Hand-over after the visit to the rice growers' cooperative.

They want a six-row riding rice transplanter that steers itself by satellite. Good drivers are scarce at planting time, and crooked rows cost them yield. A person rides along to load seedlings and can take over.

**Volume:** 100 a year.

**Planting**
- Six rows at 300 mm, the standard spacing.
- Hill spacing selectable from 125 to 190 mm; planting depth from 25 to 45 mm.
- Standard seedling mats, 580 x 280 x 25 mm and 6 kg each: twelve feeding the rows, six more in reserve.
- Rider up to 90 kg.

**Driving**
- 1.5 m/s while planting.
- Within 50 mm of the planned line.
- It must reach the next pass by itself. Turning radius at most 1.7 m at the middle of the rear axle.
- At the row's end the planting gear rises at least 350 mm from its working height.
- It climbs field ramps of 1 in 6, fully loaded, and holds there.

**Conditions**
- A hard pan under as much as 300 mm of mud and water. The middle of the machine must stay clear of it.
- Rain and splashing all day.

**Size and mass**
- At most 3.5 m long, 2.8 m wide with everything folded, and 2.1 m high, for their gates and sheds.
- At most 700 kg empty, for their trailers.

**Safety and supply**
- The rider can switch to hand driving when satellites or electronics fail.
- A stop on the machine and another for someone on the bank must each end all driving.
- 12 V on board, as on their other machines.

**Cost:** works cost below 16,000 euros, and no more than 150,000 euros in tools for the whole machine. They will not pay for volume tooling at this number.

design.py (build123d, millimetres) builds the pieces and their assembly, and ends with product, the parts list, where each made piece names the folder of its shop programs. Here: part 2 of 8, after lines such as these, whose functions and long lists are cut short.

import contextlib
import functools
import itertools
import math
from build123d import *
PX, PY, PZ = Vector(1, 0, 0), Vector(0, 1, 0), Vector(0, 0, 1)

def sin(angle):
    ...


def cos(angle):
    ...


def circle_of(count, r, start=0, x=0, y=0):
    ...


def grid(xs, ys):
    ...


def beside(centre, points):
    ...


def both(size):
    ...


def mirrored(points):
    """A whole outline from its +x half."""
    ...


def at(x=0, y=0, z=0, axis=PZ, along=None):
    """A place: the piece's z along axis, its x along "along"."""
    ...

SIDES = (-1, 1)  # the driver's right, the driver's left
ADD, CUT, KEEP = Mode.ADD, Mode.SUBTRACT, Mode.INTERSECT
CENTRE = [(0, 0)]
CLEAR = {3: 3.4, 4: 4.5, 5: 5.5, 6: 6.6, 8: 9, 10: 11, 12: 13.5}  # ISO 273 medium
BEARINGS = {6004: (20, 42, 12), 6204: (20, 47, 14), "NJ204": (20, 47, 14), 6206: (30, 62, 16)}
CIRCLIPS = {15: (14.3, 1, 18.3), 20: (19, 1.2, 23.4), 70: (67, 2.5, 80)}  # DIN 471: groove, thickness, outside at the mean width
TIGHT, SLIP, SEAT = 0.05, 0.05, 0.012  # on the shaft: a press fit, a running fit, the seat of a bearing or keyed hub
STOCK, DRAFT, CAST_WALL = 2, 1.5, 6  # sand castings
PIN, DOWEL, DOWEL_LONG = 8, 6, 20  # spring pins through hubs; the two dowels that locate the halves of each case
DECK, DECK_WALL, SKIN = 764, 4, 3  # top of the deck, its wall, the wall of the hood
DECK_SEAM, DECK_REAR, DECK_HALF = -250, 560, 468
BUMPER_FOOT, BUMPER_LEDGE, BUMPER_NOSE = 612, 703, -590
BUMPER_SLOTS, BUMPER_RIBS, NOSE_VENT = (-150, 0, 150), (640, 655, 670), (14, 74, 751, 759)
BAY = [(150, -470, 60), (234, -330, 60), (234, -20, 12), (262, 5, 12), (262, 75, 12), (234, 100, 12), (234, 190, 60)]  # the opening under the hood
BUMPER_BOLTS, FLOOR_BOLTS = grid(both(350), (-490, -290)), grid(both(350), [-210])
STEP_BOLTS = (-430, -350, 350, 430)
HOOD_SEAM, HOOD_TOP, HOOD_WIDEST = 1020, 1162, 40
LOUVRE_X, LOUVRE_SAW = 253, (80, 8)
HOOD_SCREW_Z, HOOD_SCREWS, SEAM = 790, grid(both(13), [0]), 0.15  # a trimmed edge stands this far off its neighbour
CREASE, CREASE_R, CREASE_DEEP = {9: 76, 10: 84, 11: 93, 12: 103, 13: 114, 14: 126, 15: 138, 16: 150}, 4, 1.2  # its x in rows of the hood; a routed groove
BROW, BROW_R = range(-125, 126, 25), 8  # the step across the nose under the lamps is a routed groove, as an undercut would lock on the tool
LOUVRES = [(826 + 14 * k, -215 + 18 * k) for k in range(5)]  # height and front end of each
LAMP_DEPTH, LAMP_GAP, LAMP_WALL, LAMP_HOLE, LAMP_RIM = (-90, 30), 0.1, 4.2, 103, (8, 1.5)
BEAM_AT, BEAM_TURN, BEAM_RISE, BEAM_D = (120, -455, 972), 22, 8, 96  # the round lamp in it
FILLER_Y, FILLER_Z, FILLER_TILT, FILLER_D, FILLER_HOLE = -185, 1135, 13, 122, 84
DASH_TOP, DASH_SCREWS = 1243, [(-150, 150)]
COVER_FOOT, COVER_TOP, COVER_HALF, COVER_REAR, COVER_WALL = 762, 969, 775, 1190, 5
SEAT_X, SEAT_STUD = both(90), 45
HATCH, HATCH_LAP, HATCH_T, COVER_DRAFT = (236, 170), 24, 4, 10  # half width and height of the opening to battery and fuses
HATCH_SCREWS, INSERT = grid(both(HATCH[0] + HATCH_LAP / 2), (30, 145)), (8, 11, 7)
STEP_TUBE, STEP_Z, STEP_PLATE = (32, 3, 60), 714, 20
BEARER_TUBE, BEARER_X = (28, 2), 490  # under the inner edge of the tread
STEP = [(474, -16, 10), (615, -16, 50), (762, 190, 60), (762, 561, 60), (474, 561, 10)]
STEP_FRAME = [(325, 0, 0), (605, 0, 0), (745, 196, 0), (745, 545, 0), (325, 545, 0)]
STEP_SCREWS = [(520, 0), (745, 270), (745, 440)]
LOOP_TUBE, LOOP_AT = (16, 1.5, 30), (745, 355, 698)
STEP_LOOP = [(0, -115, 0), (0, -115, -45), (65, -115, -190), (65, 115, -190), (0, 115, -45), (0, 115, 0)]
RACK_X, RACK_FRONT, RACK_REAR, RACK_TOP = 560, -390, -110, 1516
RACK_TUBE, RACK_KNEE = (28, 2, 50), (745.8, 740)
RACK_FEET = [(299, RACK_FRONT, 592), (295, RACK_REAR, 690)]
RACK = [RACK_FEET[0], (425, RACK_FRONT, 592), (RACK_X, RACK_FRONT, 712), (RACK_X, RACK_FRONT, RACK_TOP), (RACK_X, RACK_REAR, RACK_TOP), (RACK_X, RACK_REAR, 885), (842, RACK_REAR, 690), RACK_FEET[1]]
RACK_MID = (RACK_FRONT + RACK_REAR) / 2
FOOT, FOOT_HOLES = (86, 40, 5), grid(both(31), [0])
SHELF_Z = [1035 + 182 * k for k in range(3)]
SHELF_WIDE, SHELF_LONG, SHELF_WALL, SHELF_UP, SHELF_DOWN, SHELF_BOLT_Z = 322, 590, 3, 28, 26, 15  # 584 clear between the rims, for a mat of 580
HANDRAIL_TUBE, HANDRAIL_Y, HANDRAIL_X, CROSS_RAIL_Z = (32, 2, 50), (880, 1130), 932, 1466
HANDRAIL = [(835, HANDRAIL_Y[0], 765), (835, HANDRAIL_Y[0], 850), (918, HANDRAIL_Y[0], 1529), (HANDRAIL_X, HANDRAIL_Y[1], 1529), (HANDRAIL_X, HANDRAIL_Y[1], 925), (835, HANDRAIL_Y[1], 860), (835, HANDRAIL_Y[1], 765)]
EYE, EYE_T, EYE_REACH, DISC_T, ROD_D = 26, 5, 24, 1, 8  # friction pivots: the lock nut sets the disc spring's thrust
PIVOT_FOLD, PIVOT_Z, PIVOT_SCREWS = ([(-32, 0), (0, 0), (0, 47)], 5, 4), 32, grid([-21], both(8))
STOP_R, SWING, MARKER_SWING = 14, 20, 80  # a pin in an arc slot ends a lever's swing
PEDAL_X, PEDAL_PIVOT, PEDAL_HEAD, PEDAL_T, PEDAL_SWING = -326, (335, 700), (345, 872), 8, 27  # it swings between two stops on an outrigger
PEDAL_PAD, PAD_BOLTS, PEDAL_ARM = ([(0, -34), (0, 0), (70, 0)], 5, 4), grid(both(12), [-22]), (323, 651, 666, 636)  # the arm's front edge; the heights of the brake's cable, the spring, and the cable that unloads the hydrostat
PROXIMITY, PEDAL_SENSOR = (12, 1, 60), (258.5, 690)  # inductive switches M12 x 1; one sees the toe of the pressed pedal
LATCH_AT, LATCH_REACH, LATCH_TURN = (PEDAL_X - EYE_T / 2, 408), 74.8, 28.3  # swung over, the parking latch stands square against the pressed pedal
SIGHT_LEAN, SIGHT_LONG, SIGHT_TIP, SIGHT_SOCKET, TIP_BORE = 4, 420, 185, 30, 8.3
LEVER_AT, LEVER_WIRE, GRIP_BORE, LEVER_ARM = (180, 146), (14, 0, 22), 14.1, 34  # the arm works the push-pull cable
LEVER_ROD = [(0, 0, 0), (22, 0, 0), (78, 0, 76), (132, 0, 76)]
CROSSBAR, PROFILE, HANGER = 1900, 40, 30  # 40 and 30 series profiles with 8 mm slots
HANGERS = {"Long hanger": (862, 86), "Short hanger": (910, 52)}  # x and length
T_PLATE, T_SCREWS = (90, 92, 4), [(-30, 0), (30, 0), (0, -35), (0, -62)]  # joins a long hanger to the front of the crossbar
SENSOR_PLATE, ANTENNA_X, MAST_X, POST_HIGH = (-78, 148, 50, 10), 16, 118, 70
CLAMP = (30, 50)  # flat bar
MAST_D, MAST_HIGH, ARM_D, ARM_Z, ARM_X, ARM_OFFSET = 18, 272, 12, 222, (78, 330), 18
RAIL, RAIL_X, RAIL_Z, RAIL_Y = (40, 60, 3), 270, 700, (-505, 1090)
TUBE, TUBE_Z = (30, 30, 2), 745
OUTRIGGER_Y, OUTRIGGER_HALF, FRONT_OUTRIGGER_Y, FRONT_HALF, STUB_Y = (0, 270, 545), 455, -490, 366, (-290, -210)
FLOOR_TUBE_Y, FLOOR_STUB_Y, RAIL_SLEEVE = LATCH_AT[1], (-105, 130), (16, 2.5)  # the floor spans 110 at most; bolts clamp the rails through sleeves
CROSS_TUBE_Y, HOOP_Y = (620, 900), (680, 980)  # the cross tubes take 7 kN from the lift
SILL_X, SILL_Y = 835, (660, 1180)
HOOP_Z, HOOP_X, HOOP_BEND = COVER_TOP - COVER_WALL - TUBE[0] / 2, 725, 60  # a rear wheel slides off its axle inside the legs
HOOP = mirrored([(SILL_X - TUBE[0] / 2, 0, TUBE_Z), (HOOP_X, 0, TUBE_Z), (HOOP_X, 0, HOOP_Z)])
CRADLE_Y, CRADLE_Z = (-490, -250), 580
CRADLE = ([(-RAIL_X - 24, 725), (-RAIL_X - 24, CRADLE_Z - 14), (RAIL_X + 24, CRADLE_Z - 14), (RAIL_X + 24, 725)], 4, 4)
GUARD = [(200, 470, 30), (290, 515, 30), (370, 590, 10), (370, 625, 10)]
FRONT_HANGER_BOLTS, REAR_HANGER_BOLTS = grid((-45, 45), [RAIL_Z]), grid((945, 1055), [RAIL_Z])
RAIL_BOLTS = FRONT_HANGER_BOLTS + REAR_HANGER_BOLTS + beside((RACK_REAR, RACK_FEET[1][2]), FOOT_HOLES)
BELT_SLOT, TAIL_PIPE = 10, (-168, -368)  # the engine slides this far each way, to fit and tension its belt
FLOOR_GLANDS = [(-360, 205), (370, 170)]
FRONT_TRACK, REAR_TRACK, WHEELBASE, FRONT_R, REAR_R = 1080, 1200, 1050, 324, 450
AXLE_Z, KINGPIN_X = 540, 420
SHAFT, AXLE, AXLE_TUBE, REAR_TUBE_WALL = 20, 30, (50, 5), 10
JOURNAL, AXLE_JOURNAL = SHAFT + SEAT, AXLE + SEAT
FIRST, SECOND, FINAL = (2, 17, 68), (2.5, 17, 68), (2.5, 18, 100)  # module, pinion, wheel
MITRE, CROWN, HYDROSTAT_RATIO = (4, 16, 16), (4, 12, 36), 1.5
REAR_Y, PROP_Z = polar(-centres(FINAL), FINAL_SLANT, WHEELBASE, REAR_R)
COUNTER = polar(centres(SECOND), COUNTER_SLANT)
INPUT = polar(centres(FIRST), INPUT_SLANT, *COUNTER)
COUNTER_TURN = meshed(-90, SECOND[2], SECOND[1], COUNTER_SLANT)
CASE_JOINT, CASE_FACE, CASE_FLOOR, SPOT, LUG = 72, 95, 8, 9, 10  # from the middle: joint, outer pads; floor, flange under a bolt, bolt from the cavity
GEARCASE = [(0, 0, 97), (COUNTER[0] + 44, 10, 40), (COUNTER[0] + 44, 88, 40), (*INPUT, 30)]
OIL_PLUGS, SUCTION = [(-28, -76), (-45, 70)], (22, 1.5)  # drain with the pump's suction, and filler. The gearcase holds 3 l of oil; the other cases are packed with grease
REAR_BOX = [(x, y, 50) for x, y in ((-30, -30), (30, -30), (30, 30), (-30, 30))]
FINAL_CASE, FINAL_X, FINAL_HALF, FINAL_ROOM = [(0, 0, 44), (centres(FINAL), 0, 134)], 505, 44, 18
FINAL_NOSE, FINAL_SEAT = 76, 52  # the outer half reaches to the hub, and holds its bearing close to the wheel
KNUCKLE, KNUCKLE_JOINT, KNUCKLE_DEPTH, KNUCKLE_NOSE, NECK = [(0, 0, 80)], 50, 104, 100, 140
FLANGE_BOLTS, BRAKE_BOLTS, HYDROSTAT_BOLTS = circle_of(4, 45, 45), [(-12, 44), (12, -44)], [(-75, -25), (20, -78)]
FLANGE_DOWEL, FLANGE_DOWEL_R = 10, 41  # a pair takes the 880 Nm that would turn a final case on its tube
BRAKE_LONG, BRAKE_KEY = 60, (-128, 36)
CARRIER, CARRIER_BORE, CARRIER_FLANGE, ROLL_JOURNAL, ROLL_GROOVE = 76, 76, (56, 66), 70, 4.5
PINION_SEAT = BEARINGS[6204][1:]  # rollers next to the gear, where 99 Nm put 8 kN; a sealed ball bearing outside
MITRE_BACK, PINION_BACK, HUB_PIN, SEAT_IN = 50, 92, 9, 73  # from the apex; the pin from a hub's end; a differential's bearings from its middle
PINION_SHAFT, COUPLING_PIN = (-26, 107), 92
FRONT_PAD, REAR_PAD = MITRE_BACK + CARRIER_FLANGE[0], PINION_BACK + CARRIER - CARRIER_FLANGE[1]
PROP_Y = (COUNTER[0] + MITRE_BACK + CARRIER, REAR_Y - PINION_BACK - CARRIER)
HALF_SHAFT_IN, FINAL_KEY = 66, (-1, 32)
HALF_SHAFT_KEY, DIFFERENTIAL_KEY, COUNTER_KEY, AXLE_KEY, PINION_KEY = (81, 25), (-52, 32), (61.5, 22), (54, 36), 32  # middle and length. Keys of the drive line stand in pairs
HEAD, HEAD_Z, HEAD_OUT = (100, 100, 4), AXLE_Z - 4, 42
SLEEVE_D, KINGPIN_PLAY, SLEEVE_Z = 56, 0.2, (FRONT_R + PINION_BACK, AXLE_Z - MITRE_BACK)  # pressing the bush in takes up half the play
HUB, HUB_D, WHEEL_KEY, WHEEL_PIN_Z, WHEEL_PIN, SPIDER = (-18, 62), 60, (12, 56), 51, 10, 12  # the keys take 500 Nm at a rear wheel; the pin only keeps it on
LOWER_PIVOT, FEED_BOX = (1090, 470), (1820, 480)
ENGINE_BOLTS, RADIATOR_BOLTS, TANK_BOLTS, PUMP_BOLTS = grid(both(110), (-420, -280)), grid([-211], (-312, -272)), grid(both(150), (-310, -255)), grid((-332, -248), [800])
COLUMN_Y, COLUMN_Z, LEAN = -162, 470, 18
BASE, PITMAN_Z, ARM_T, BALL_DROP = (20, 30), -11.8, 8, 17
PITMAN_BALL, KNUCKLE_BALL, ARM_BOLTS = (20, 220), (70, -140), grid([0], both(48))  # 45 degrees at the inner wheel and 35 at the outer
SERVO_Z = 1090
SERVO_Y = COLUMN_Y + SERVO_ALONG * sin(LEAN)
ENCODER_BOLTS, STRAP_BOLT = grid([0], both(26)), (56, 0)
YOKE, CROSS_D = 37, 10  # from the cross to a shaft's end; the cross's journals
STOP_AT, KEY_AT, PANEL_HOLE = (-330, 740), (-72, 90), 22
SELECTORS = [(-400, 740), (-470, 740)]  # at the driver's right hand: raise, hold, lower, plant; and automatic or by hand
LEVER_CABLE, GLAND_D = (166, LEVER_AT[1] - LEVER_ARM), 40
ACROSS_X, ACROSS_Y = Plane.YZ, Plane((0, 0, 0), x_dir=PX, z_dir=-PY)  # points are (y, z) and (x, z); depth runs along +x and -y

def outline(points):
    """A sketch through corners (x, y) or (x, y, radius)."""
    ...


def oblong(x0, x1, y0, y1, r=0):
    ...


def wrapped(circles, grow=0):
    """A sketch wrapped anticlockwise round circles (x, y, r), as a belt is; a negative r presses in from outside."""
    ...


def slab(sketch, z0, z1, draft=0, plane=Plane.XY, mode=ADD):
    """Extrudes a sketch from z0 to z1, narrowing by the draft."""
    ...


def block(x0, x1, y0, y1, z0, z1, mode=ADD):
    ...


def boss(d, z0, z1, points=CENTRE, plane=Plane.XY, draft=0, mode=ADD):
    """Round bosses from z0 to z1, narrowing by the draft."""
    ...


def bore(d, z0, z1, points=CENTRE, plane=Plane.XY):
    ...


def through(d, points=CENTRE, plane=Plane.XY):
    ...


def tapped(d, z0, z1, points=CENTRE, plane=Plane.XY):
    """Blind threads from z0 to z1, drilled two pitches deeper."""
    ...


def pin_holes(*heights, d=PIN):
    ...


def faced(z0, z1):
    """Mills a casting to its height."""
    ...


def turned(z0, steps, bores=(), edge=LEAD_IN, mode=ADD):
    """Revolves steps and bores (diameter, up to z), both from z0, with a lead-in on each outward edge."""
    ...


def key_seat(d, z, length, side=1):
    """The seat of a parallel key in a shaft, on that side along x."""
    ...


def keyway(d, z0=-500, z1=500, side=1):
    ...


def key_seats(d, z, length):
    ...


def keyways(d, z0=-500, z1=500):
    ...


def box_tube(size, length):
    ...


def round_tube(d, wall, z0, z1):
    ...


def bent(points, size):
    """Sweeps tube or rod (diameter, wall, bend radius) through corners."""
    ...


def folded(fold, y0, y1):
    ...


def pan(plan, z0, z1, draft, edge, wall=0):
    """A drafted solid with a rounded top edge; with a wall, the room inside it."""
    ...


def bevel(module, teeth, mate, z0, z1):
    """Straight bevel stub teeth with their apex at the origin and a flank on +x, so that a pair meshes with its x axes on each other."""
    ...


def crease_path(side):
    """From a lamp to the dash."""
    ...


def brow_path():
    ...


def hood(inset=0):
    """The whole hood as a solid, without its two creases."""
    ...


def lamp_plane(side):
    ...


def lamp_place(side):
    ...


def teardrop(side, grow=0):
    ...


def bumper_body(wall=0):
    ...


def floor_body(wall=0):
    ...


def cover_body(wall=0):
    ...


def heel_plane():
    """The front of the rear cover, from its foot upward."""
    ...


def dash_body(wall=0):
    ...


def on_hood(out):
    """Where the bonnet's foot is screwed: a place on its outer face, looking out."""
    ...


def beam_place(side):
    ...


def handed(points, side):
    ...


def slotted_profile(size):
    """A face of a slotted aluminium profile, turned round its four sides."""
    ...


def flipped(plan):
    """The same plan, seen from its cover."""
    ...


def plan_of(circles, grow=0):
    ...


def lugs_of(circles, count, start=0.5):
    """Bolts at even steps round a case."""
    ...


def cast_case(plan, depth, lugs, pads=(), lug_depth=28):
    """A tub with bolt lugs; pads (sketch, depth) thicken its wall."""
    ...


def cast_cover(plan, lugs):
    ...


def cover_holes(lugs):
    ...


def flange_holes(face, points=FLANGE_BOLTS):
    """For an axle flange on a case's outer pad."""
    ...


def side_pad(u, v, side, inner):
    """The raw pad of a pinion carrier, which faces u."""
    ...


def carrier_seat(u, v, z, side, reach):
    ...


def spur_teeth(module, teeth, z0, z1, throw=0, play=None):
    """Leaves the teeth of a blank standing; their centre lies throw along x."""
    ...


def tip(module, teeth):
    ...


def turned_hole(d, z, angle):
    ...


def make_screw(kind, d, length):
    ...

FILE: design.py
@functools.cache
def make_race(inside, outside, width, inner):
    """A ring of a ball bearing; the row of balls is drawn as a ridge on the inner one."""
    r, ball = round(0.675 * inside) + 0.05 * (not inner), width / 4
    seat = (inside if inner else outside) / 2
    with BuildPart() as ring:
        revolve((Plane.XZ * outline([(seat, 0), (r, 0), (r, width / 2 - ball), (r + ball, width / 2), (r, width / 2 + ball), (r, width), (seat, width)])).faces(), Axis.Z)
    return ring.part


def make_shaft_seal(d, outside, w=7):
    r, h = d / 2, (outside - d) / 2
    ring = [(0.93, 0), (1, 0.1), (1, 0.9), (0.93, 1), (0.76, 1), (0.72, 0.95), (0.72, 0.28)]
    lip = [(0.3, 0.28), (0.25, 0.42), (0.3, 0.56), (0.3, 0.76), (0.36, 0.8), (0.36, 0.88), (0.3, 0.95), (0.23, 0.95), (0, 0.72), (0.205, 0.28), (0.22, 0)]
    with BuildPart() as seal:
        with BuildSketch(Plane.XZ):
            with BuildLine():
                Polyline(*[(r + a * h, b * w) for a, b in ring], *[(r + a * w, b * w) for a, b in lip], close=True)
            make_face()
            with Locations((r + 0.34 * w, 0.66 * w)):
                Circle(0.07 * w)  # garter spring
            with BuildLine():
                Polyline(*[(r + a * w, b * w) for a, b in [(0.25, 0.02), (0.25, 0.2), (0, 0.1), (0, 0.04)]], close=True)  # dust lip
            make_face()
        revolve(axis=Axis.Z)
    return seal.part


@functools.cache
def make_circlip(d):
    groove, thick, outside = CIRCLIPS[d]
    with BuildPart() as clip:
        round_tube(outside, (outside - groove) / 2, 0, thick)
        block(0, outside, -1.5, 1.5, 0, thick, CUT)
    return clip.part


def clip_groove(d, z):
    """The step of a shaft that takes a circlip from z upward."""
    return (CIRCLIPS[d][0], z + CIRCLIPS[d][1] + 0.1)


def make_nipple():
    with BuildPart() as nipple:
        turned(-5, [(6, 0), (4.5, 6), (6.5, 10)], edge=1)
        with BuildSketch():
            RegularPolygon(3.5, 6, major_radius=False)
        extrude(amount=3)
        through(1.5)
    return nipple.part


def make_proximity_switch():
    """Its face is at z = 0."""
    d, _, length = PROXIMITY
    with BuildPart() as switch:
        turned(0, [(10.5, 1), (d, length - 8), (9, length)], edge=0)
    return switch.part


# ---- Bodywork
def bumper_vents():
    return [oblong(x - 58, x + 58, 716, 728, 5.5) for x in BUMPER_SLOTS] + [oblong(*sorted((s * 62, s * (920 - z))), z - 3.5, z + 3.5, 3.3) for z in BUMPER_RIBS for s in SIDES] + [oblong(*sorted(s * x for x in NOSE_VENT[:2]), *NOSE_VENT[2:], 3.5) for s in SIDES]


def louvre_path(side, front):
    """Where the middle of the saw runs."""
    return [(side * (LOUVRE_X + LOUVRE_SAW[0] / 2), y) for y in (front + 15, -40)]


def make_bumper():
    with BuildPart() as bumper:
        add(bumper_body())
        add(bumper_body(DECK_WALL), mode=CUT)
        block(-600, 600, -700, DECK_SEAM, BUMPER_FOOT, DECK + 1, KEEP)
        slab(outline(mirrored(BAY)), DECK - 10, DECK + 1, mode=CUT)
        for vent in bumper_vents():
            slab(vent, 540, 620, plane=ACROSS_Y, mode=CUT)
        through(CLEAR[8], BUMPER_BOLTS)
    return bumper.part


def pedal_slots():
    x, y = LATCH_AT
    return [oblong(PEDAL_X - 7, PEDAL_X + 7, OUTRIGGER_Y[1] + 4, PEDAL_HEAD[0] + 30, 6), oblong(x - 36, x + 4, y - 20, y + 20, 5)]


def make_floor():
    with BuildPart() as floor:
        add(floor_body())
        add(floor_body(DECK_WALL), mode=CUT)
        block(-600, 600, DECK_SEAM + 0.5, DECK_REAR - 0.5, DECK - 33, DECK + 1, KEEP)
        slab(outline(mirrored(BAY)), DECK - 10, DECK + 1, mode=CUT)
        through(CLEAR[8], FLOOR_BOLTS + grid(STEP_BOLTS, OUTRIGGER_Y[::2]))
        through(GLAND_D, FLOOR_GLANDS)
        for slot in pedal_slots():
            slab(slot, DECK - 10, DECK + 1, mode=CUT)
    return floor.part


def lower_hood(y0, y1):
    add(hood())
    add(hood(SKIN), mode=CUT)
    block(-400, 400, y0, y1, DECK + SEAM, HOOD_SEAM - 2 * SEAM, KEEP)
    for out in (-PX, PX):
        bore(CLEAR[6], -10, 10, HOOD_SCREWS, Plane(on_hood(out)))


def make_bonnet():
    """With two screws out it draws off forward, with its lamps, and lays the engine open."""
    with BuildPart() as bonnet:
        lower_hood(-700, HOOD_WIDEST - SEAM)
        for side in SIDES:
            bore(LAMP_HOLE, -50, 80, plane=Plane(beam_place(side)))
            for z, front in LOUVRES:
                slab(wrapped([(x, y, LOUVRE_SAW[0] / 2) for x, y in louvre_path(side, front)]), z - LOUVRE_SAW[1] / 2, z + LOUVRE_SAW[1] / 2, mode=CUT)
        bore(CLEAR[6], -10, 10, PIVOT_SCREWS, Plane(on_hood(-PY)))
        line = brow_path()
        with BuildSketch(Plane(line @ 0, z_dir=line % 0)):
            Circle(BROW_R)
        sweep(path=line, mode=CUT)
    return bonnet.part


def make_rear_bonnet():
    with BuildPart() as bonnet:
        lower_hood(HOOD_WIDEST + SEAM, 400)
    return bonnet.part


def cowl_room():
    room = (hood(SKIN) & Solid.make_box(800, 1000, 500, Plane((-400, -600, HOOD_TOP - SKIN - 500)))).solid()
    return room.fillet(4, room.faces().sort_by(Axis.Z)[-1].edges())


def cowl_holes():
    return [oblong(-32, 32, 28, 132, 31), oblong(-FILLER_HOLE / 2, FILLER_HOLE / 2, FILLER_Y - 48, FILLER_Y + 48, 41)]


def lamp_notches():
    return [plan_of([(side * 118, -451, 23)]) for side in SIDES]


def servo_hole():
    return plan_of([(SERVO_Y, SERVO_Z, 16)])


def cowl_screws():
    return DASH_SCREWS + beside(LEVER_AT, PIVOT_SCREWS)


def make_cowl():
    with BuildPart() as cowl:
        add(hood())
        faced(HOOD_SEAM, HOOD_TOP)
        fillet(cowl.faces().sort_by(Axis.Z)[-1].edges(), 4 + SKIN)
        add(cowl_room(), mode=CUT)
        for hole in cowl_holes():
            slab(hole, 1100, 1200, mode=CUT)
        for notch in lamp_notches():
            slab(notch, HOOD_SEAM, HOOD_SEAM + 40, mode=CUT)
        slab(servo_hole(), 180, 260, plane=ACROSS_X, mode=CUT)
        through(CLEAR[6], cowl_screws())
        through(20, [KEY_AT])
        through(8, [LEVER_CABLE])
        for line in map(crease_path, SIDES):
            with BuildSketch(Plane(line @ 0, z_dir=line % 0)):
                Circle(CREASE_R)
            sweep(path=line, mode=CUT)
    return cowl.part


def dash_holes():
    y = COLUMN_Y + (DASH_TOP - COLUMN_Z) * sin(LEAN) / cos(LEAN)
    return [oblong(-26.5, 26.5, y - 29, y + 29, 26)]


def make_dash():
    with BuildPart() as dash:
        add(dash_body())
        add(dash_body(SKIN), mode=CUT)
        faced(HOOD_TOP + SEAM, DASH_TOP + 1)
        slab(dash_holes()[0], DASH_TOP - 10, DASH_TOP + 1, mode=CUT)
        through(PANEL_HOLE + 0.5, [KEY_AT])
    return dash.part


@functools.cache
def make_lamp_shell():
    with BuildPart() as shell:
        slab(teardrop(1), *LAMP_DEPTH, plane=lamp_plane(1))
        with BuildPart(mode=CUT):
            add(hood(-LAMP_GAP))
            bore(BEAM_D + 6, -16, 60, plane=Plane(beam_place(1)))
        add(hood(-LAMP_GAP - LAMP_WALL - LAMP_RIM[1]), mode=KEEP)
        with BuildPart(mode=CUT):
            slab(teardrop(1, -LAMP_RIM[0]), *LAMP_DEPTH, plane=lamp_plane(1))
            add(hood(-LAMP_GAP - LAMP_WALL), mode=CUT)
        bore(BEAM_D + 0.2, -12, 80, plane=Plane(beam_place(1)))
        bore(BEAM_D - 12, -40, 0, plane=Plane(beam_place(1)))
    with BuildPart() as own:  # in its own frame, with its long way along x
        add(shell.part.moved(lamp_place(1).inverse()))
    return own.part


def make_right_lamp_shell():
    with BuildPart() as shell:
        add(mirror(make_lamp_shell(), Plane.YZ, mode=Mode.PRIVATE))
    return shell.part


def make_headlamp():
    with BuildPart() as lamp:
        revolve((Plane.XZ * outline([(0, -48), (14, -48), (14, -40), (34, -30, 20), (BEAM_D / 2 - 7, -12), (BEAM_D / 2, -12), (BEAM_D / 2, 0), (BEAM_D / 2 - 5, 0), (BEAM_D / 2 - 9, -12), (30, -25, 18), (11, -31), (11, -8, 8), (0, -8)])).faces(), Axis.Z)
    return lamp.part


def hatch_opening():
    return oblong(*both(HATCH[0]), COVER_FOOT - 14, DECK + HATCH[1] * cos(COVER_DRAFT), 12)


def make_rear_cover():
    with BuildPart() as cover:
        add(cover_body())
        add(cover_body(COVER_WALL), mode=CUT)
        block(-900, 900, 0, COVER_REAR, COVER_FOOT, COVER_TOP + 1, KEEP)
        through(CLEAR[8], grid(SEAT_X, HOOP_Y))
        through(PANEL_HOLE + 0.5, [STOP_AT, *SELECTORS])
        slab(hatch_opening(), -DECK_REAR, -DECK_REAR - 45, plane=ACROSS_Y, mode=CUT)
        bore(INSERT[0], 5, -20, HATCH_SCREWS, heel_plane())
    return cover.part


def make_seat():
    with BuildPart() as seat:
        with BuildPart():
            slab(outline([(-205, 20), (205, 20), (222, 200, 300), (200, 331, 85), (-200, 331, 85), (-222, 200, 300)]), -925, -1010, plane=ACROSS_Y)
        fillet(seat.edges().group_by(Axis.Y)[0] + seat.edges().group_by(Axis.Y)[-1], 18)
        add(pan(oblong(-228, 228, 612, 1014, 70), 0, 88, 5, 30))
        boss(8, 0, -SEAT_STUD, grid(SEAT_X, HOOP_Y))
    return seat.part


def make_step_frame():
    with BuildPart() as frame:
        bent(STEP_FRAME, STEP_TUBE)
        through(CLEAR[8], grid(STEP_BOLTS[2:], OUTRIGGER_Y[::2]))
        through(CLEAR[6], STEP_SCREWS)
    return frame.part


def make_step_bearer():
    """Coped to the frame's legs, and level with their tops."""
    legs = OUTRIGGER_Y[::2]
    with BuildPart() as bearer:
        round_tube(*BEARER_TUBE, legs[0] + 6, legs[1] - 6)
        through(STEP_TUBE[0], grid([(STEP_TUBE[0] - BEARER_TUBE[0]) / 2], legs), ACROSS_Y)
    return bearer.part


def make_step():
    with BuildPart() as step:
        slab(outline(STEP), 0, STEP_PLATE)
        for x in range(500, 720, 44):
            for y0, y1 in ((max(30, round(1.4 * (x - 545))), 250), (292, 515)):
                slab(oblong(x, x + 22, y0, y1, 10), 0, STEP_PLATE, mode=CUT)
        through(CLEAR[6], STEP_SCREWS)
    return step.part


def make_step_loop():
    with BuildPart() as loop:
        bent(STEP_LOOP, LOOP_TUBE)
    return loop.part


# ---- Racks, rails and markers
def make_rack(side=1):
    with BuildPart() as rack:
        bent(handed(RACK, side), RACK_TUBE)
        bore(CLEAR[6], side * (RACK_X - 20), side * (RACK_X + 20), grid((RACK_FRONT, RACK_REAR), [z + SHELF_BOLT_Z for z in SHELF_Z]), ACROSS_X)
        bore(CLEAR[8], RACK_TOP - 20, RACK_TOP + 20, [(side * RACK_X, RACK_MID)])
    return rack.part


def make_foot():
    with BuildPart() as foot:
        slab(oblong(-FOOT[0] / 2, FOOT[0] / 2, -FOOT[1] / 2, FOOT[1] / 2, 10), 0, FOOT[2])
        through(CLEAR[8], FOOT_HOLES + CENTRE)
    return foot.part


def make_shelf(drilled=True):
    half, w, lean = SHELF_LONG / 2, SHELF_WALL, 0.6
    with BuildPart() as shelf:
        for top in (SHELF_UP, -SHELF_DOWN):
            with BuildPart() as rim:
                slab(oblong(0, SHELF_WIDE, -half, half, 24), 0, top, lean)
                slab(oblong(w, SHELF_WIDE - w, w - half, half - w, 21), 0, top, -lean, mode=CUT)
                for y in both(RACK_MID - RACK_FRONT):
                    for cheek in both(RACK_TUBE[0] / 2 + 2):
                        slab(oblong(-26, 1.5, y + cheek - w / 2, y + cheek + w / 2), 0, top, lean)
        for y in both(RACK_MID - RACK_FRONT - RACK_TUBE[0] / 2 - 2):  # the ribs that carry a mat to the posts
            slab(oblong(1.5, SHELF_WIDE - 1.5, y - w / 2, y + w / 2), 0, -SHELF_DOWN, lean)
        for x in range(190, 290, 24):
            slab(oblong(x, x + w, 1.5 - half, half - 1.5), 0, -16, lean)
        slab(outline([(96, SHELF_UP + 1), (112, 9), (236, 9), (252, SHELF_UP + 1)]), -400, 400, plane=ACROSS_Y, mode=CUT)
        slab(outline([(70, -SHELF_DOWN - 1), (176, -14), (182, -14), (SHELF_WIDE + 1, -5), (SHELF_WIDE + 1, -SHELF_DOWN - 1)]), -400, 400, plane=ACROSS_Y, mode=CUT)
        slab(oblong(1.5, SHELF_WIDE - 1.5, 1.5 - half, half - 1.5, 22.5), 0, w)
        for y in (-195, 0, 195):
            slab(oblong(50, 160, y - 60, y + 60, 20), -1, w + 1, mode=CUT)
        if drilled:
            bore(CLEAR[6], -1, 2 * w, grid(both(RACK_MID - RACK_FRONT), [SHELF_BOLT_Z]), ACROSS_X)
    return shelf.part


def make_handrail(side=1):
    with BuildPart() as rail:
        bent(handed(HANDRAIL, side), HANDRAIL_TUBE)
    return rail.part


def make_cross_rail():
    with BuildPart() as rail:
        round_tube(25, 2, 10 - HANDRAIL_X, HANDRAIL_X - 10)
        through(HANDRAIL_TUBE[0], grid([0], both(HANDRAIL_X)), ACROSS_Y)
    return rail.part


def make_marker_lug():
    with BuildPart() as lug:
        slab(outline([(-EYE / 2, -EYE / 2, EYE / 2 - 0.5), (EYE_REACH + 6, -EYE / 2), (EYE_REACH + 6, EYE / 2), (-EYE / 2, EYE / 2, EYE / 2 - 0.5)]), 0, EYE_T)
        through(8.2)
        through(RACK_TUBE[0], [(EYE_REACH + RACK_TUBE[0] / 2, 0)])  # coped to the rack's knee
    return lug.part


def make_eye(swing=(), arm=0):
    with BuildPart() as eye:
        if swing:
            ends = [180 - angle for angle in swing[::-1]]
            with BuildSketch():
                SlotArc(Edge.make_circle(STOP_R, start_angle=ends[0], end_angle=ends[1]), 16)
            extrude(amount=EYE_T)
        slab(outline([(-EYE / 2, -EYE / 2, EYE / 2 - 0.5), (EYE_REACH, -EYE / 2, 4), (EYE_REACH, EYE / 2, 4), (-EYE / 2, EYE / 2, EYE / 2 - 0.5)]), 0, EYE_T)
        if arm:
            slab(wrapped([(0, 0, 11), (0, arm, 8)]), 0, EYE_T)
            through(CLEAR[6], [(0, arm)])
        through(8.2)
        if swing:
            with BuildSketch():
                SlotArc(Edge.make_circle(STOP_R, start_angle=ends[0], end_angle=ends[1]), 4.2)
            extrude(amount=EYE_T, mode=CUT)
    return eye.part


def make_pivot_bracket(screwed=True):
    with BuildPart() as bracket:
        folded(PIVOT_FOLD, -16, 16)
        if screwed:
            through(CLEAR[6], PIVOT_SCREWS)
        pin_holes(PIVOT_Z, d=8.2)
        pin_holes(PIVOT_Z - STOP_R, d=4)
    return bracket.part


def pad_frame():
    """The pedal's pad, which faces the driver."""
    return at(PEDAL_X - PEDAL_T / 2, *PEDAL_HEAD, Vector(0, cos(30), sin(30)), -PX) * at(PEDAL_PAD[1], 0, -PAD_BOLTS[0][1])


def make_pedal():
    (y, z), (front, cable_z, spring_z, unload_z) = PEDAL_PIVOT, PEDAL_ARM
    with BuildPart() as pedal:
        slab(wrapped([(y, z, 28), (*PEDAL_HEAD, 14)]), 0, PEDAL_T)
        boss(42, 0, PEDAL_T, [PEDAL_HEAD])
        slab(wrapped([(y, z, 20), (OUTRIGGER_Y[1] + 2, TUBE_Z - TUBE[0] / 2 - 8.1, 8)]), 0, PEDAL_T)  # the toe that it rests with
        slab(oblong(front, 2 * y - front, unload_z - 10, z, 10), 0, PEDAL_T)
        through(36.3, [PEDAL_PIVOT])
        through(7, [(y, cable_z), (y, unload_z), (front + 8, spring_z)])
        through(CLEAR[6], [tuple((pad_frame() * at(0, *spot)).position)[1:] for spot in PAD_BOLTS])
    return pedal.part


def make_pedal_pad():
    with BuildPart() as pad:
        folded(PEDAL_PAD, -25, 25)
        through(CLEAR[6], PAD_BOLTS, ACROSS_X)
    return pad.part


def make_parking_latch():
    with BuildPart() as latch:
        slab(wrapped([(0, 0, EYE / 2), (LATCH_REACH, 0, 5)]), 0, EYE_T)
        through(8.2)
    return latch.part


def make_pedal_boss():
    with BuildPart() as lug:
        boss(36, 0, 20)
        through(12)
    return lug.part


def make_cable_stop():
    with BuildPart() as stop:
        slab(outline([(PEDAL_X - 16, PEDAL_ARM[3] - 12, 10), (-RAIL_X - RAIL[0] / 2, PEDAL_ARM[3] - 12, 10), (-RAIL_X - RAIL[0] / 2, RAIL_Z + 24), (PEDAL_X - 16, RAIL_Z + 10, 10)]), 0, PEDAL_T)
        through(7, grid([PEDAL_X], PEDAL_ARM[1:]))
        through(PROXIMITY[0], [(PEDAL_X, PEDAL_SENSOR[1])])
    return stop.part


def make_rod(d, length):
    with BuildPart() as rod:
        boss(d, 0, length)
    return rod.part


def make_sight_tip():
    with BuildPart() as tip:
        revolve((Plane.XZ * outline([(0, SIGHT_SOCKET + 1), (TIP_BORE / 2, SIGHT_SOCKET + 1), (TIP_BORE / 2, 0), (6.5, 0), (11, 85), (6, SIGHT_TIP), (0, SIGHT_TIP)])).faces(), Axis.Z)
    return tip.part


def make_lever_rod():
    with BuildPart() as rod:
        bent(LEVER_ROD, LEVER_WIRE)
    return rod.part


def make_lever_knob():
    with BuildPart() as knob:
        revolve((Plane.XZ * outline([(0, 24), (GRIP_BORE / 2, 24), (GRIP_BORE / 2, 0), (11, 0), (19, 22, 30), (20, 78, 13), (0, 78)])).faces(), Axis.Z)
    return knob.part


# ---- Crossbar
CROSSBAR_HOLES = [ANTENNA_X, MAST_X, *both(RACK_X), *both(HANGERS["Short hanger"][0])]


def make_crossbar():
    with BuildPart() as bar:
        slab(outline(slotted_profile(PROFILE)), -CROSSBAR / 2, CROSSBAR / 2)
        through(6.8)
        through(CLEAR[8], grid([0], CROSSBAR_HOLES), ACROSS_Y)
    return bar.part


def make_hanger(length, threaded=False):
    with BuildPart() as hanger:
        slab(outline(slotted_profile(HANGER)), 0, length)
        through(6.8)
        if threaded:
            bore(8, 0, 20)
    return hanger.part


def make_t_plate():
    wide, high, thick = T_PLATE
    half = HANGER / 2
    with BuildPart() as plate:
        slab(outline(mirrored([(half, half - high, 3), (half, -half, 3), (wide / 2, -half, 3), (wide / 2, half, 3)])), 0, thick)
        through(CLEAR[5], T_SCREWS)
    return plate.part


def make_slot_nut():
    """It lies along y, under the face of a profile."""
    with BuildPart() as nut:
        slab(outline(mirrored([(3.9, -7), (7, -4), (7, -2.5), (3.9, -2.5), (3.9, -0.5)])), -8, 8, plane=ACROSS_Y)
        through(5)
    return nut.part


def make_sensor_plate():
    x0, x1, half, thick = SENSOR_PLATE
    with BuildPart() as plate:
        slab(oblong(x0, x1, -half, half, 8), 0, thick)
        through(CLEAR[8], grid((ANTENNA_X, MAST_X), [0]))
    return plate.part


def make_antenna_post():
    with BuildPart() as post:
        turned(0, [(50, 14), (20, POST_HIGH), (12, POST_HIGH + 4), (15.875, POST_HIGH + 16)])  # 5/8-11 UNC, the survey antenna's stud
        tapped(8, 0, 20)
    return post.part


def make_antenna():
    with BuildPart() as antenna:
        revolve((Plane.XZ * outline([(0, 18), (15.875 / 2, 18), (15.875 / 2, 0), (26, 0), (40, 14), (71.5, 20), (71.5, 27), (42, 47, 70), (0, 47)])).faces(), Axis.Z)
        boss(12, 18, -6, [(-44, 0)])
    return antenna.part


def make_mast():
    with BuildPart() as mast:
        turned(0, [(MAST_D, MAST_HIGH)])
        tapped(8, 0, 20)
    return mast.part


def make_mast_clamp():
    with BuildPart() as clamp:
        block(-CLAMP[0] / 2, CLAMP[0] / 2, -17, CLAMP[1] - 17, -12, 12)
        through(MAST_D + 0.1)
        through(ARM_D + 0.1, [(ARM_OFFSET, 0)], ACROSS_X)
        bore(5, 0, 20, plane=ACROSS_Y)
        bore(5, -ARM_OFFSET, -ARM_OFFSET - 20, plane=ACROSS_Y)
    return clamp.part


def make_camera_arm():
    with BuildPart() as arm:
        turned(0, [(ARM_D, ARM_X[1] - ARM_X[0])])
        tapped(6, 0, 14)
    return arm.part


def make_camera():
    with BuildPart() as camera:
        block(-25, 25, -25, 25, -68, -18)
        fillet(camera.edges(), 5)
        boss(22, -18, 0)
        boss(6, 0, 10)
        boss(30, 25, 33, [(0, -43)], ACROSS_X)
    return camera.part


# ---- Frame
def make_rail():
    with BuildPart() as rail:
        box_tube(RAIL, RAIL_Y[1] - RAIL_Y[0])
        through(RAIL_SLEEVE[0] + 0.2, [(RAIL_Z - z, y - RAIL_Y[0]) for y, z in RAIL_BOLTS], ACROSS_X)
    return rail.part


def make_rail_sleeve():
    with BuildPart() as sleeve:
        round_tube(*RAIL_SLEEVE, 0, RAIL[0])
    return sleeve.part


def make_tube(start, end, holes=()):
    """Square tube from start to end, with bolt holes."""
    with BuildPart() as tube:
        box_tube(TUBE, end - start)
        if holes:
            through(CLEAR[8], [(0, z - start) for z in holes], ACROSS_Y)
    return tube.part


def make_outrigger():
    return make_tube(-OUTRIGGER_HALF, OUTRIGGER_HALF, STEP_BOLTS)


def make_front_outrigger():
    return make_tube(-FRONT_HALF, FRONT_HALF, both(BUMPER_BOLTS[0][0]))


def make_stub():
    return make_tube(RAIL_X - RAIL[0] / 2, FRONT_HALF, [BUMPER_BOLTS[-1][0]])


def make_floor_stub():
    return make_tube(RAIL_X - RAIL[0] / 2, OUTRIGGER_HALF)


def make_cross_tube():
    with BuildPart() as tube:
        box_tube(RAIL, 2 * RAIL_X - RAIL[0])
    return tube.part


def make_post():
    return make_tube(TUBE_Z - TUBE[0] / 2, HOOP_Z - TUBE[0] / 2)

def make_sill():
    return make_tube(*SILL_Y, [y + hole for y in HANDRAIL_Y for hole, _ in FOOT_HOLES])


def make_hoop():
    side, _, wall = TUBE
    with BuildPart() as hoop:
        with BuildLine() as path:
            FilletPolyline(*HOOP, radius=HOOP_BEND)
        with BuildSketch(Plane(HOOP[0], x_dir=PY, z_dir=-PX)) as section:
            RectangleRounded(side, side, 2 * wall)
            RectangleRounded(side - 2 * wall, side - 2 * wall, wall, mode=CUT)
        sweep(section.sketch.faces(), path=path.wire())
        through(CLEAR[8], grid(SEAT_X, [0]))
    return hoop.part


def make_cradle():
    with BuildPart() as cradle:
        folded(CRADLE, *CRADLE_Y)
        through(CLEAR[8], [(RACK_FRONT + y, RACK_FEET[0][2]) for y, _ in FOOT_HOLES], ACROSS_X)
        for x, y in ENGINE_BOLTS:
            slab(wrapped([(x, y + v, CLEAR[10] / 2) for v in both(BELT_SLOT)]), 0, CRADLE_Z, mode=CUT)
        through(50, [TAIL_PIPE])
        through(CLEAR[6], RADIATOR_BOLTS)
    return cradle.part


def make_guard():
    with BuildPart() as guard:
        slab(outline(mirrored(GUARD)), 0, 3)
        for x in (-120, 0, 120):
            slab(oblong(x - 40, x + 40, 505, 520, 7), 0, 3, mode=CUT)
    return guard.part


def make_hood_tab():
    with BuildPart() as tab:
        slab(oblong(-25, 25, -59, 14, 4), 0, 6)
        through(6, HOOD_SCREWS)
    return tab.part


# ---- Transmission
SOCKET = SHAFT + SLIP
GEARCASE_LUGS, REAR_LUGS, FINAL_LUGS, KNUCKLE_LUGS = lugs_of(GEARCASE, 7), circle_of(4, 102, 45), lugs_of(FINAL_CASE, 6), lugs_of(KNUCKLE, 4)
GEARCASE_DOWELS, FINAL_DOWELS, SIDE_DOWELS = lugs_of(GEARCASE, 7, 0)[:4:3], lugs_of(FINAL_CASE, 6, 0)[1::3], grid([0], both(KNUCKLE[0][2] + LUG))
CASE_DEPTH, CASE_BACK, COVER_BACK = 2 * CASE_JOINT + CASE_FLOOR, -CASE_JOINT - CASE_FACE, CASE_JOINT - CASE_FACE


def make_gearcase(raw=False):
    pad = COUNTER[0] + FRONT_PAD
    with BuildPart() as case:
        cast_case(GEARCASE, CASE_DEPTH, GEARCASE_LUGS + GEARCASE_DOWELS, [(side_pad(pad, COUNTER[1], 1, pad - 30), CASE_JOINT + 58)])
        for d, points in ((112, CENTRE), (58, [COUNTER]), (24, beside(COUNTER, BRAKE_BOLTS))):
            boss(d, -CASE_DEPTH, CASE_BACK - STOCK, points, draft=DRAFT)
        if not raw:
            faced(CASE_BACK, 0)
            carrier_seat(pad, COUNTER[1], -CASE_JOINT, 1, 45)
            through(BEARINGS[6206][1])
            through(BEARINGS[6004][1], [COUNTER])
            tapped(8, 0, -19, GEARCASE_LUGS)
            through(DOWEL, GEARCASE_DOWELS)
            flange_holes(CASE_BACK, FLANGE_BOLTS + beside(COUNTER, BRAKE_BOLTS))
    return case.part


def make_gearcase_cover(raw=False):
    counter, source = flipped([INPUT, COUNTER])
    feet = flipped(beside(INPUT, HYDROSTAT_BOLTS))
    with BuildPart() as cover:
        cast_cover(flipped(GEARCASE), flipped(GEARCASE_LUGS + GEARCASE_DOWELS))
        for d, points in ((112, CENTRE), (58, [counter, source]), (24, feet), (38, flipped(OIL_PLUGS[:1])), (28, flipped(OIL_PLUGS[1:]))):
            boss(d, -SPOT, COVER_BACK - STOCK, points, draft=DRAFT)
        if not raw:
            faced(COVER_BACK, 0)
            through(BEARINGS[6206][1])
            through(40, [source])
            through(SUCTION[0], flipped(OIL_PLUGS[:1]))
            through(12, flipped(OIL_PLUGS[1:]))
            through(DOWEL, flipped(GEARCASE_DOWELS))
            bore(BEARINGS[6004][1], 0, -13, [counter])
            bore(30, 0, -15, [counter])
            cover_holes(flipped(GEARCASE_LUGS))
            flange_holes(COVER_BACK, FLANGE_BOLTS + feet)
    return cover.part


def make_oil_plug():
    with BuildPart() as plug:
        add(make_screw("ISO4017", 12, 16).moved(at(z=1.5)))
        boss(21, 0, 1.5)  # its sealing washer
    return plug.part


def make_suction_plug():
    with BuildPart() as plug:
        turned(-16, [(SUCTION[0], 0), (30, 2), (24, 18)], edge=0)
        with BuildSketch(Plane.XY.offset(2)):
            RegularPolygon(13.5, 6, major_radius=False)
        extrude(amount=10)
        through(16)
    return plug.part


def make_rear_box(raw=False):
    with BuildPart() as case:
        cast_case(REAR_BOX, CASE_DEPTH, REAR_LUGS + SIDE_DOWELS, [(side_pad(side * REAR_PAD, 0, side, side * 70), CASE_JOINT + 58) for side in SIDES])
        boss(112, -CASE_DEPTH, CASE_BACK - STOCK, draft=DRAFT)
        if not raw:
            faced(CASE_BACK, 0)
            for side in SIDES:
                carrier_seat(side * REAR_PAD, 0, -CASE_JOINT, side, 40)
            through(BEARINGS[6206][1])
            through(8, REAR_LUGS)
            through(DOWEL, SIDE_DOWELS)
            flange_holes(CASE_BACK)
    return case.part


def make_rear_box_cover(raw=False):
    with BuildPart() as cover:
        cast_cover(REAR_BOX, REAR_LUGS + SIDE_DOWELS)
        boss(112, -SPOT, COVER_BACK - STOCK, draft=DRAFT)
        if not raw:
            faced(COVER_BACK, 0)
            through(BEARINGS[6206][1])
            cover_holes(REAR_LUGS)
            through(DOWEL, SIDE_DOWELS)
            flange_holes(COVER_BACK)
    return cover.part


def make_final_case(outer=False, raw=False):
    wheel, flange_dowels = [FINAL_CASE[1][:2]], grid(both(FLANGE_DOWEL_R), [0])
    nose, seat = (FINAL_NOSE, FINAL_SEAT) if outer else (FINAL_HALF, FINAL_ROOM)
    lugs, dowel_lugs = [flipped(points) if outer else points for points in (FINAL_LUGS, FINAL_DOWELS)]
    with BuildPart() as case:
        if not outer:
            boss(21, STOCK, -FINAL_HALF - STOCK, FLANGE_BOLTS + flange_dowels, draft=DRAFT)
        cast_case(FINAL_CASE, FINAL_ROOM + CASE_FLOOR, lugs + dowel_lugs, lug_depth=FINAL_ROOM + CASE_FLOOR)
        boss(58 if outer else 98, -FINAL_ROOM - CASE_FLOOR, -FINAL_HALF - STOCK, draft=DRAFT)
        boss(82 if outer else 80, -FINAL_ROOM - CASE_FLOOR, -nose - STOCK, wheel, draft=DRAFT)
        if not raw:
            faced(-nose, 0)
            bore(BEARINGS[6004][1], -10, -FINAL_ROOM - 12)
            bore(BEARINGS[6206][1], -10, -seat - 16, wheel)
            bore(30, -10, -FINAL_ROOM - 14 if outer else -50)
            bore(47, -10, -nose if outer else -FINAL_ROOM - 18, wheel)
            through(DOWEL, dowel_lugs)
            if outer:
                through(CLEAR[8], lugs)
                bore(14, -FINAL_ROOM - CASE_FLOOR + 1, -30, lugs)
            else:
                bore(BEARINGS[6206][1], -FINAL_HALF, 6.5 - FINAL_HALF)
                through(8, lugs)
                tapped(8, -FINAL_HALF, 17 - FINAL_HALF, FLANGE_BOLTS)
                bore(FLANGE_DOWEL, -FINAL_HALF, 11 - FINAL_HALF, flange_dowels)
    return case.part


def make_knuckle(raw=False):
    """Its kingpin runs along +x, at the depth of the joint."""
    top = Plane((NECK, 0, -KNUCKLE_JOINT), x_dir=PZ, z_dir=PX)
    with BuildPart() as knuckle:
        cast_case(KNUCKLE, KNUCKLE_DEPTH - 16, KNUCKLE_LUGS + SIDE_DOWELS, [(outline([(50, -42), (NECK - 36, -42), (NECK - 24, -60), (NECK + 5, -60), (NECK + 5, 60), (NECK - 24, 60), (NECK - 36, 42), (50, 42)]), KNUCKLE_DEPTH - 16)])
        boss(78, 16 - KNUCKLE_DEPTH, -KNUCKLE_DEPTH - STOCK, draft=DRAFT)
        if not raw:
            faced(-KNUCKLE_DEPTH, 0)
            block(NECK, NECK + 20, -70, 70, -110, 10, CUT)
            bore(SLEEVE_D + 6, 1, 66 - NECK, plane=top)
            tapped(10, 0, -19, ARM_BOLTS, top)
            bore(BEARINGS[6206][1], -70, 6 - KNUCKLE_DEPTH)
            bore(44, -70, 5 - KNUCKLE_DEPTH)
            through(8, KNUCKLE_LUGS)
            through(DOWEL, SIDE_DOWELS)
            bore(8, 0, -30, [(NECK - 18, 0)])
    return knuckle.part


def make_knuckle_cover(raw=False):
    nose = KNUCKLE_JOINT - KNUCKLE_NOSE
    with BuildPart() as cover:
        cast_cover(KNUCKLE, KNUCKLE_LUGS + SIDE_DOWELS)
        boss(80, -SPOT, nose - STOCK, draft=DRAFT)
        if not raw:
            faced(nose, 0)
            bore(BEARINGS[6206][1], 0, KNUCKLE_JOINT - SEAT_IN - 16)
            through(47)
            cover_holes(KNUCKLE_LUGS)
            through(DOWEL, SIDE_DOWELS)
    return cover.part


def make_differential():
    with BuildPart() as unit:
        turned(-CASE_FACE, [(AXLE_JOURNAL, -34), (90, 34), (38, SEAT_IN), (AXLE_JOURNAL, CASE_FACE)], edge=1)
        for side in SIDES:
            bore(SHAFT, side * (HALF_SHAFT_IN - 1), side * CASE_FACE)
            keyways(SHAFT, side * (HALF_SHAFT_IN - 1), side * CASE_FACE)
        key_seats(AXLE, *DIFFERENTIAL_KEY)
    return unit.part


def make_ring_gear():
    with BuildPart() as gear:
        turned(34, [(tip(SECOND[0], SECOND[2]), 56), (44, SEAT_IN - 1), (39, SEAT_IN)], [(AXLE, SEAT_IN)])
        through(36, circle_of(6, 51, 30))
        keyways(AXLE)
        spur_teeth(SECOND[0], SECOND[2], 34, 56)
    return gear.part


def make_counter_shaft():
    with BuildPart() as shaft:
        turned(5 - CASE_FACE - BRAKE_LONG, [(JOURNAL, -SEAT_IN), (26, -58), (tip(*SECOND[:2]), -32), (26, 22), (JOURNAL, SEAT_IN + 12)])
        turned_hole(PIN, MITRE_BACK - HUB_PIN, -COUNTER_TURN)
        key_seats(SHAFT, *COUNTER_KEY)
        key_seats(SHAFT, *BRAKE_KEY)
        spur_teeth(*SECOND[:2], -58, -32)
    return shaft.part


def make_first_wheel():
    with BuildPart() as gear:
        turned(MITRE_BACK, [(tip(FIRST[0], FIRST[2]), 66), (32, SEAT_IN - 2), (26.5, SEAT_IN)], [(SHAFT, SEAT_IN)])
        through(25, circle_of(6, 42, 30))
        keyways(SHAFT)
        spur_teeth(FIRST[0], FIRST[2], MITRE_BACK, 66)
    return gear.part


def make_first_pinion():
    with BuildPart() as gear:
        turned(MITRE_BACK, [(tip(*FIRST[:2]), 68)], [(15, 68)])
        keyway(15)
        spur_teeth(*FIRST[:2], MITRE_BACK, 68)
    return gear.part


# The bevels have coarse stub teeth with twice the backlash of the spur gears, and are cast to size instead of cut
def make_bevel_gear(pair, z0, z1, back, raw=False):
    """The first gear of a pair, with its hub."""
    with BuildPart() as gear:
        bevel(*pair, z0, z1)
        boss(34, z1, back + 1 if raw else back - 1)
        if not raw:
            boss(26, back - 1, back)
            through(SHAFT)
            pin_holes(back - HUB_PIN)
    return gear.part


def make_mitre_gear(raw=False):
    return make_bevel_gear(MITRE, 22, 32, MITRE_BACK, raw)


def make_bevel_pinion(raw=False):
    return make_bevel_gear(CROWN, 52, 72, PINION_BACK, raw)


def make_crown_wheel(raw=False):
    with BuildPart() as gear:
        bevel(CROWN[0], CROWN[2], CROWN[1], 14, 31)
        boss(146, 0, 40, mode=KEEP)
        bore(102, 0, 34)
        turned(31, [(146, 38), (112, 42), (44, SEAT_IN - 1), (39, SEAT_IN)], [(102, 34), (AXLE, SEAT_IN)], edge=0)
        if raw:
            boss(44, 34, SEAT_IN + 1)  # the hub is cast solid
        else:
            keyways(AXLE)
    return gear.part


def make_carrier():
    with BuildPart() as carrier:
        seat, deep = PINION_SEAT
        turned(0, [(ROLL_JOURNAL, ROLL_GROOVE), clip_groove(ROLL_JOURNAL, ROLL_GROOVE), (ROLL_JOURNAL, 48), (CARRIER_BORE - SLIP, CARRIER_FLANGE[0]), (108, CARRIER_FLANGE[1]), (CARRIER_BORE - SLIP, CARRIER)],
               [(seat, deep), (36, CARRIER - deep), (seat, CARRIER)])
        through(CLEAR[8], FLANGE_BOLTS)
    return carrier.part


def make_pinion_shaft(keyed=False):
    with BuildPart() as shaft:
        turned(PINION_SHAFT[0], [(JOURNAL, PINION_SEAT[1]), (26, CARRIER - PINION_SEAT[1]), (JOURNAL, PINION_SHAFT[1])])
        pin_holes(-HUB_PIN)
        if keyed:
            key_seat(SHAFT, COUPLING_PIN - 2, 20)
            tapped(8, PINION_SHAFT[1], PINION_SHAFT[1] - 16)
        else:
            pin_holes(COUPLING_PIN)
    return shaft.part


def make_propeller_shaft():
    """Its two joints and its slip spline are drawn as one piece."""
    length, reach = PROP_Y[1] - PROP_Y[0], PINION_SHAFT[1] - CARRIER + YOKE
    with BuildPart() as joint_end:
        yoke_ears()
        add(make_end_yoke().moved(at(axis=-PZ, along=PY)))
        add(make_cross(0.2))
    with BuildPart() as shaft:
        for place in (at(z=reach), at(0, 0, length - reach, -PZ)):
            add(joint_end.part.moved(place))
        turned(reach + 36, [(36, reach + 130), (28, length - reach - 36)], edge=0)
    return shaft.part


# ---- Axles and wheels
def make_axle_flange():
    with BuildPart() as flange:
        turned(-6, [(62 - SLIP, 0), (108, 10)], [(AXLE_TUBE[0] + 0.2, 10)])
        through(CLEAR[8], FLANGE_BOLTS)
        through(FLANGE_DOWEL, grid(both(FLANGE_DOWEL_R), [0]))
    return flange.part


def make_housing_tube(length, far_seat=0):
    """Thick tube with the seat of a bearing at its start, and of a bearing or seal at its end, which are bored after welding."""
    with BuildPart() as tube:
        round_tube(*AXLE_TUBE, 0, length)
        bore(BEARINGS[6004][1], 0, 12)
        if far_seat:
            bore(BEARINGS[6004][1], length, length - far_seat)
    return tube.part


def make_front_axle_tube():
    return make_housing_tube(KINGPIN_X - MITRE_BACK - CASE_FACE, 8)


def make_rear_axle_tube():
    with BuildPart() as tube:
        round_tube(AXLE_TUBE[0], REAR_TUBE_WALL, 0, FINAL_X - FINAL_HALF - CASE_FACE)
    return tube.part


def make_front_hanger():
    with BuildPart() as hanger:
        slab(wrapped([(0, AXLE_Z, 42), *[(y, z, 24) for y, z in FRONT_HANGER_BOLTS[::-1]]]), 0, 8)
        through(AXLE_TUBE[0] + 0.3, [(0, AXLE_Z)])
        through(CLEAR[10], FRONT_HANGER_BOLTS)
    return hanger.part


def make_rear_hanger():
    with BuildPart() as hanger:
        slab(wrapped([(REAR_Y, PROP_Z, 44), (*LOWER_PIVOT, 30), *[(y, z, 24) for y, z in REAR_HANGER_BOLTS[::-1]]]), 0, 8)
        through(AXLE_TUBE[0] + 0.3, [(REAR_Y, PROP_Z)])
        through(CLEAR[10], REAR_HANGER_BOLTS)
        through(12, [LOWER_PIVOT])
    return hanger.part


def make_head():
    with BuildPart() as head:
        box_tube(HEAD, MITRE_BACK + HEAD_OUT)
        bore(50, 0, 60, [(0, MITRE_BACK)], ACROSS_X)
        bore(4, 0, -60, [(y, MITRE_BACK) for _, y in ENCODER_BOLTS], ACROSS_X)
    return head.part


def make_head_plate():
    with BuildPart() as plate:
        slab(oblong(-48, 48, -48, 48, 6), 0, 8)
        through(AXLE_TUBE[0] + 0.3, [(HEAD_Z - AXLE_Z, 0)])
    return plate.part


def make_head_plug():
    with BuildPart() as plug:
        slab(oblong(-50, 50, -50, 50, 8), 0, 3)
        slab(oblong(-46, 46, -46, 46, 4.2), -4, 0)
    return plug.part


def make_kingpin_sleeve(bored=True):
    neck, (low, high) = FRONT_R + NECK, SLEEVE_Z
    with BuildPart() as sleeve:
        turned(low, [(SLEEVE_D - KINGPIN_PLAY, neck - 22.5), (SLEEVE_D - 7, neck - 13.5), (SLEEVE_D - KINGPIN_PLAY, neck + ARM_T + 3.1), (76, high - HEAD[2]), (49.8, high)], [(42, low + 12), (36, high)])
        if bored:  # after welding
            bore(42, high, high - 12)
    return sleeve.part


def make_kingpin_bush():
    with BuildPart() as bush:
        turned(-54, [(SLEEVE_D + 6 + 2 * TIGHT, 0), (76, 3)], [(SLEEVE_D, 3)])
        bore(8.5, 0, 40, [(0, -ARM_T - 18)], ACROSS_X)
    return bush.part


def make_kingpin_shaft():
    with BuildPart() as shaft:
        turned(SLEEVE_Z[0] + PINION_SHAFT[0], [(JOURNAL, SLEEVE_Z[1] - PINION_SHAFT[0])])
        pin_holes(SLEEVE_Z[0] - HUB_PIN, SLEEVE_Z[1] + HUB_PIN)
    return shaft.part


def make_front_half_shaft():
    with BuildPart() as shaft:
        turned(HALF_SHAFT_IN, [(JOURNAL, KINGPIN_X - MITRE_BACK - PINION_SHAFT[0])])
        key_seats(SHAFT, *HALF_SHAFT_KEY)
        pin_holes(KINGPIN_X - MITRE_BACK + HUB_PIN)
    return shaft.part


def make_rear_half_shaft():
    with BuildPart() as shaft:
        turned(HALF_SHAFT_IN, [(JOURNAL, FINAL_X + FINAL_ROOM + 12)])
        key_seats(SHAFT, *HALF_SHAFT_KEY)
        key_seats(SHAFT, FINAL_X, PINION_KEY)
    return shaft.part


def wheel_seat(z):
    key_seats(AXLE, z + WHEEL_KEY[0], WHEEL_KEY[1])
    turned_hole(WHEEL_PIN, z + WHEEL_PIN_Z, 90)


def make_front_stub_axle():
    wheel = FRONT_TRACK / 2 - KINGPIN_X
    with BuildPart() as axle:
        turned(KNUCKLE_JOINT - KNUCKLE_DEPTH + 6, [(AXLE_JOURNAL, KNUCKLE_JOINT - KNUCKLE_DEPTH + 22), (38, 34), (AXLE_JOURNAL, wheel + HUB[1])])
        key_seats(AXLE, *AXLE_KEY)
        wheel_seat(wheel)
    return axle.part


def make_rear_stub_axle():
    wheel = REAR_TRACK / 2 - FINAL_X
    with BuildPart() as axle:
        turned(-FINAL_ROOM - 16, [(AXLE_JOURNAL, FINAL_ROOM), (38, FINAL_SEAT), (AXLE_JOURNAL, wheel + HUB[1])])
        key_seats(AXLE, *FINAL_KEY)
        wheel_seat(wheel)
    return axle.part


def make_final_gear(teeth, hub, hole):
    with BuildPart() as gear:
        turned(-FINAL_ROOM, [(hub, -11), (tip(FINAL[0], teeth), 11), (hub, FINAL_ROOM)], [(hole, FINAL_ROOM)])
        if teeth == FINAL[2]:
            through(50, circle_of(8, 78))
        keyways(hole)
        spur_teeth(FINAL[0], teeth, -11, 11)
    return gear.part


def make_final_pinion():
    return make_final_gear(FINAL[1], 27, SHAFT)


def make_final_wheel():
    return make_final_gear(FINAL[2], 40, AXLE)


def make_wheel_hub():
    with BuildPart() as hub:
        turned(HUB[0], [(HUB_D, HUB[1])], [(AXLE, HUB[1])], edge=1)
        keyways(AXLE)
        turned_hole(WHEEL_PIN, WHEEL_PIN_Z, 90)
    return hub.part
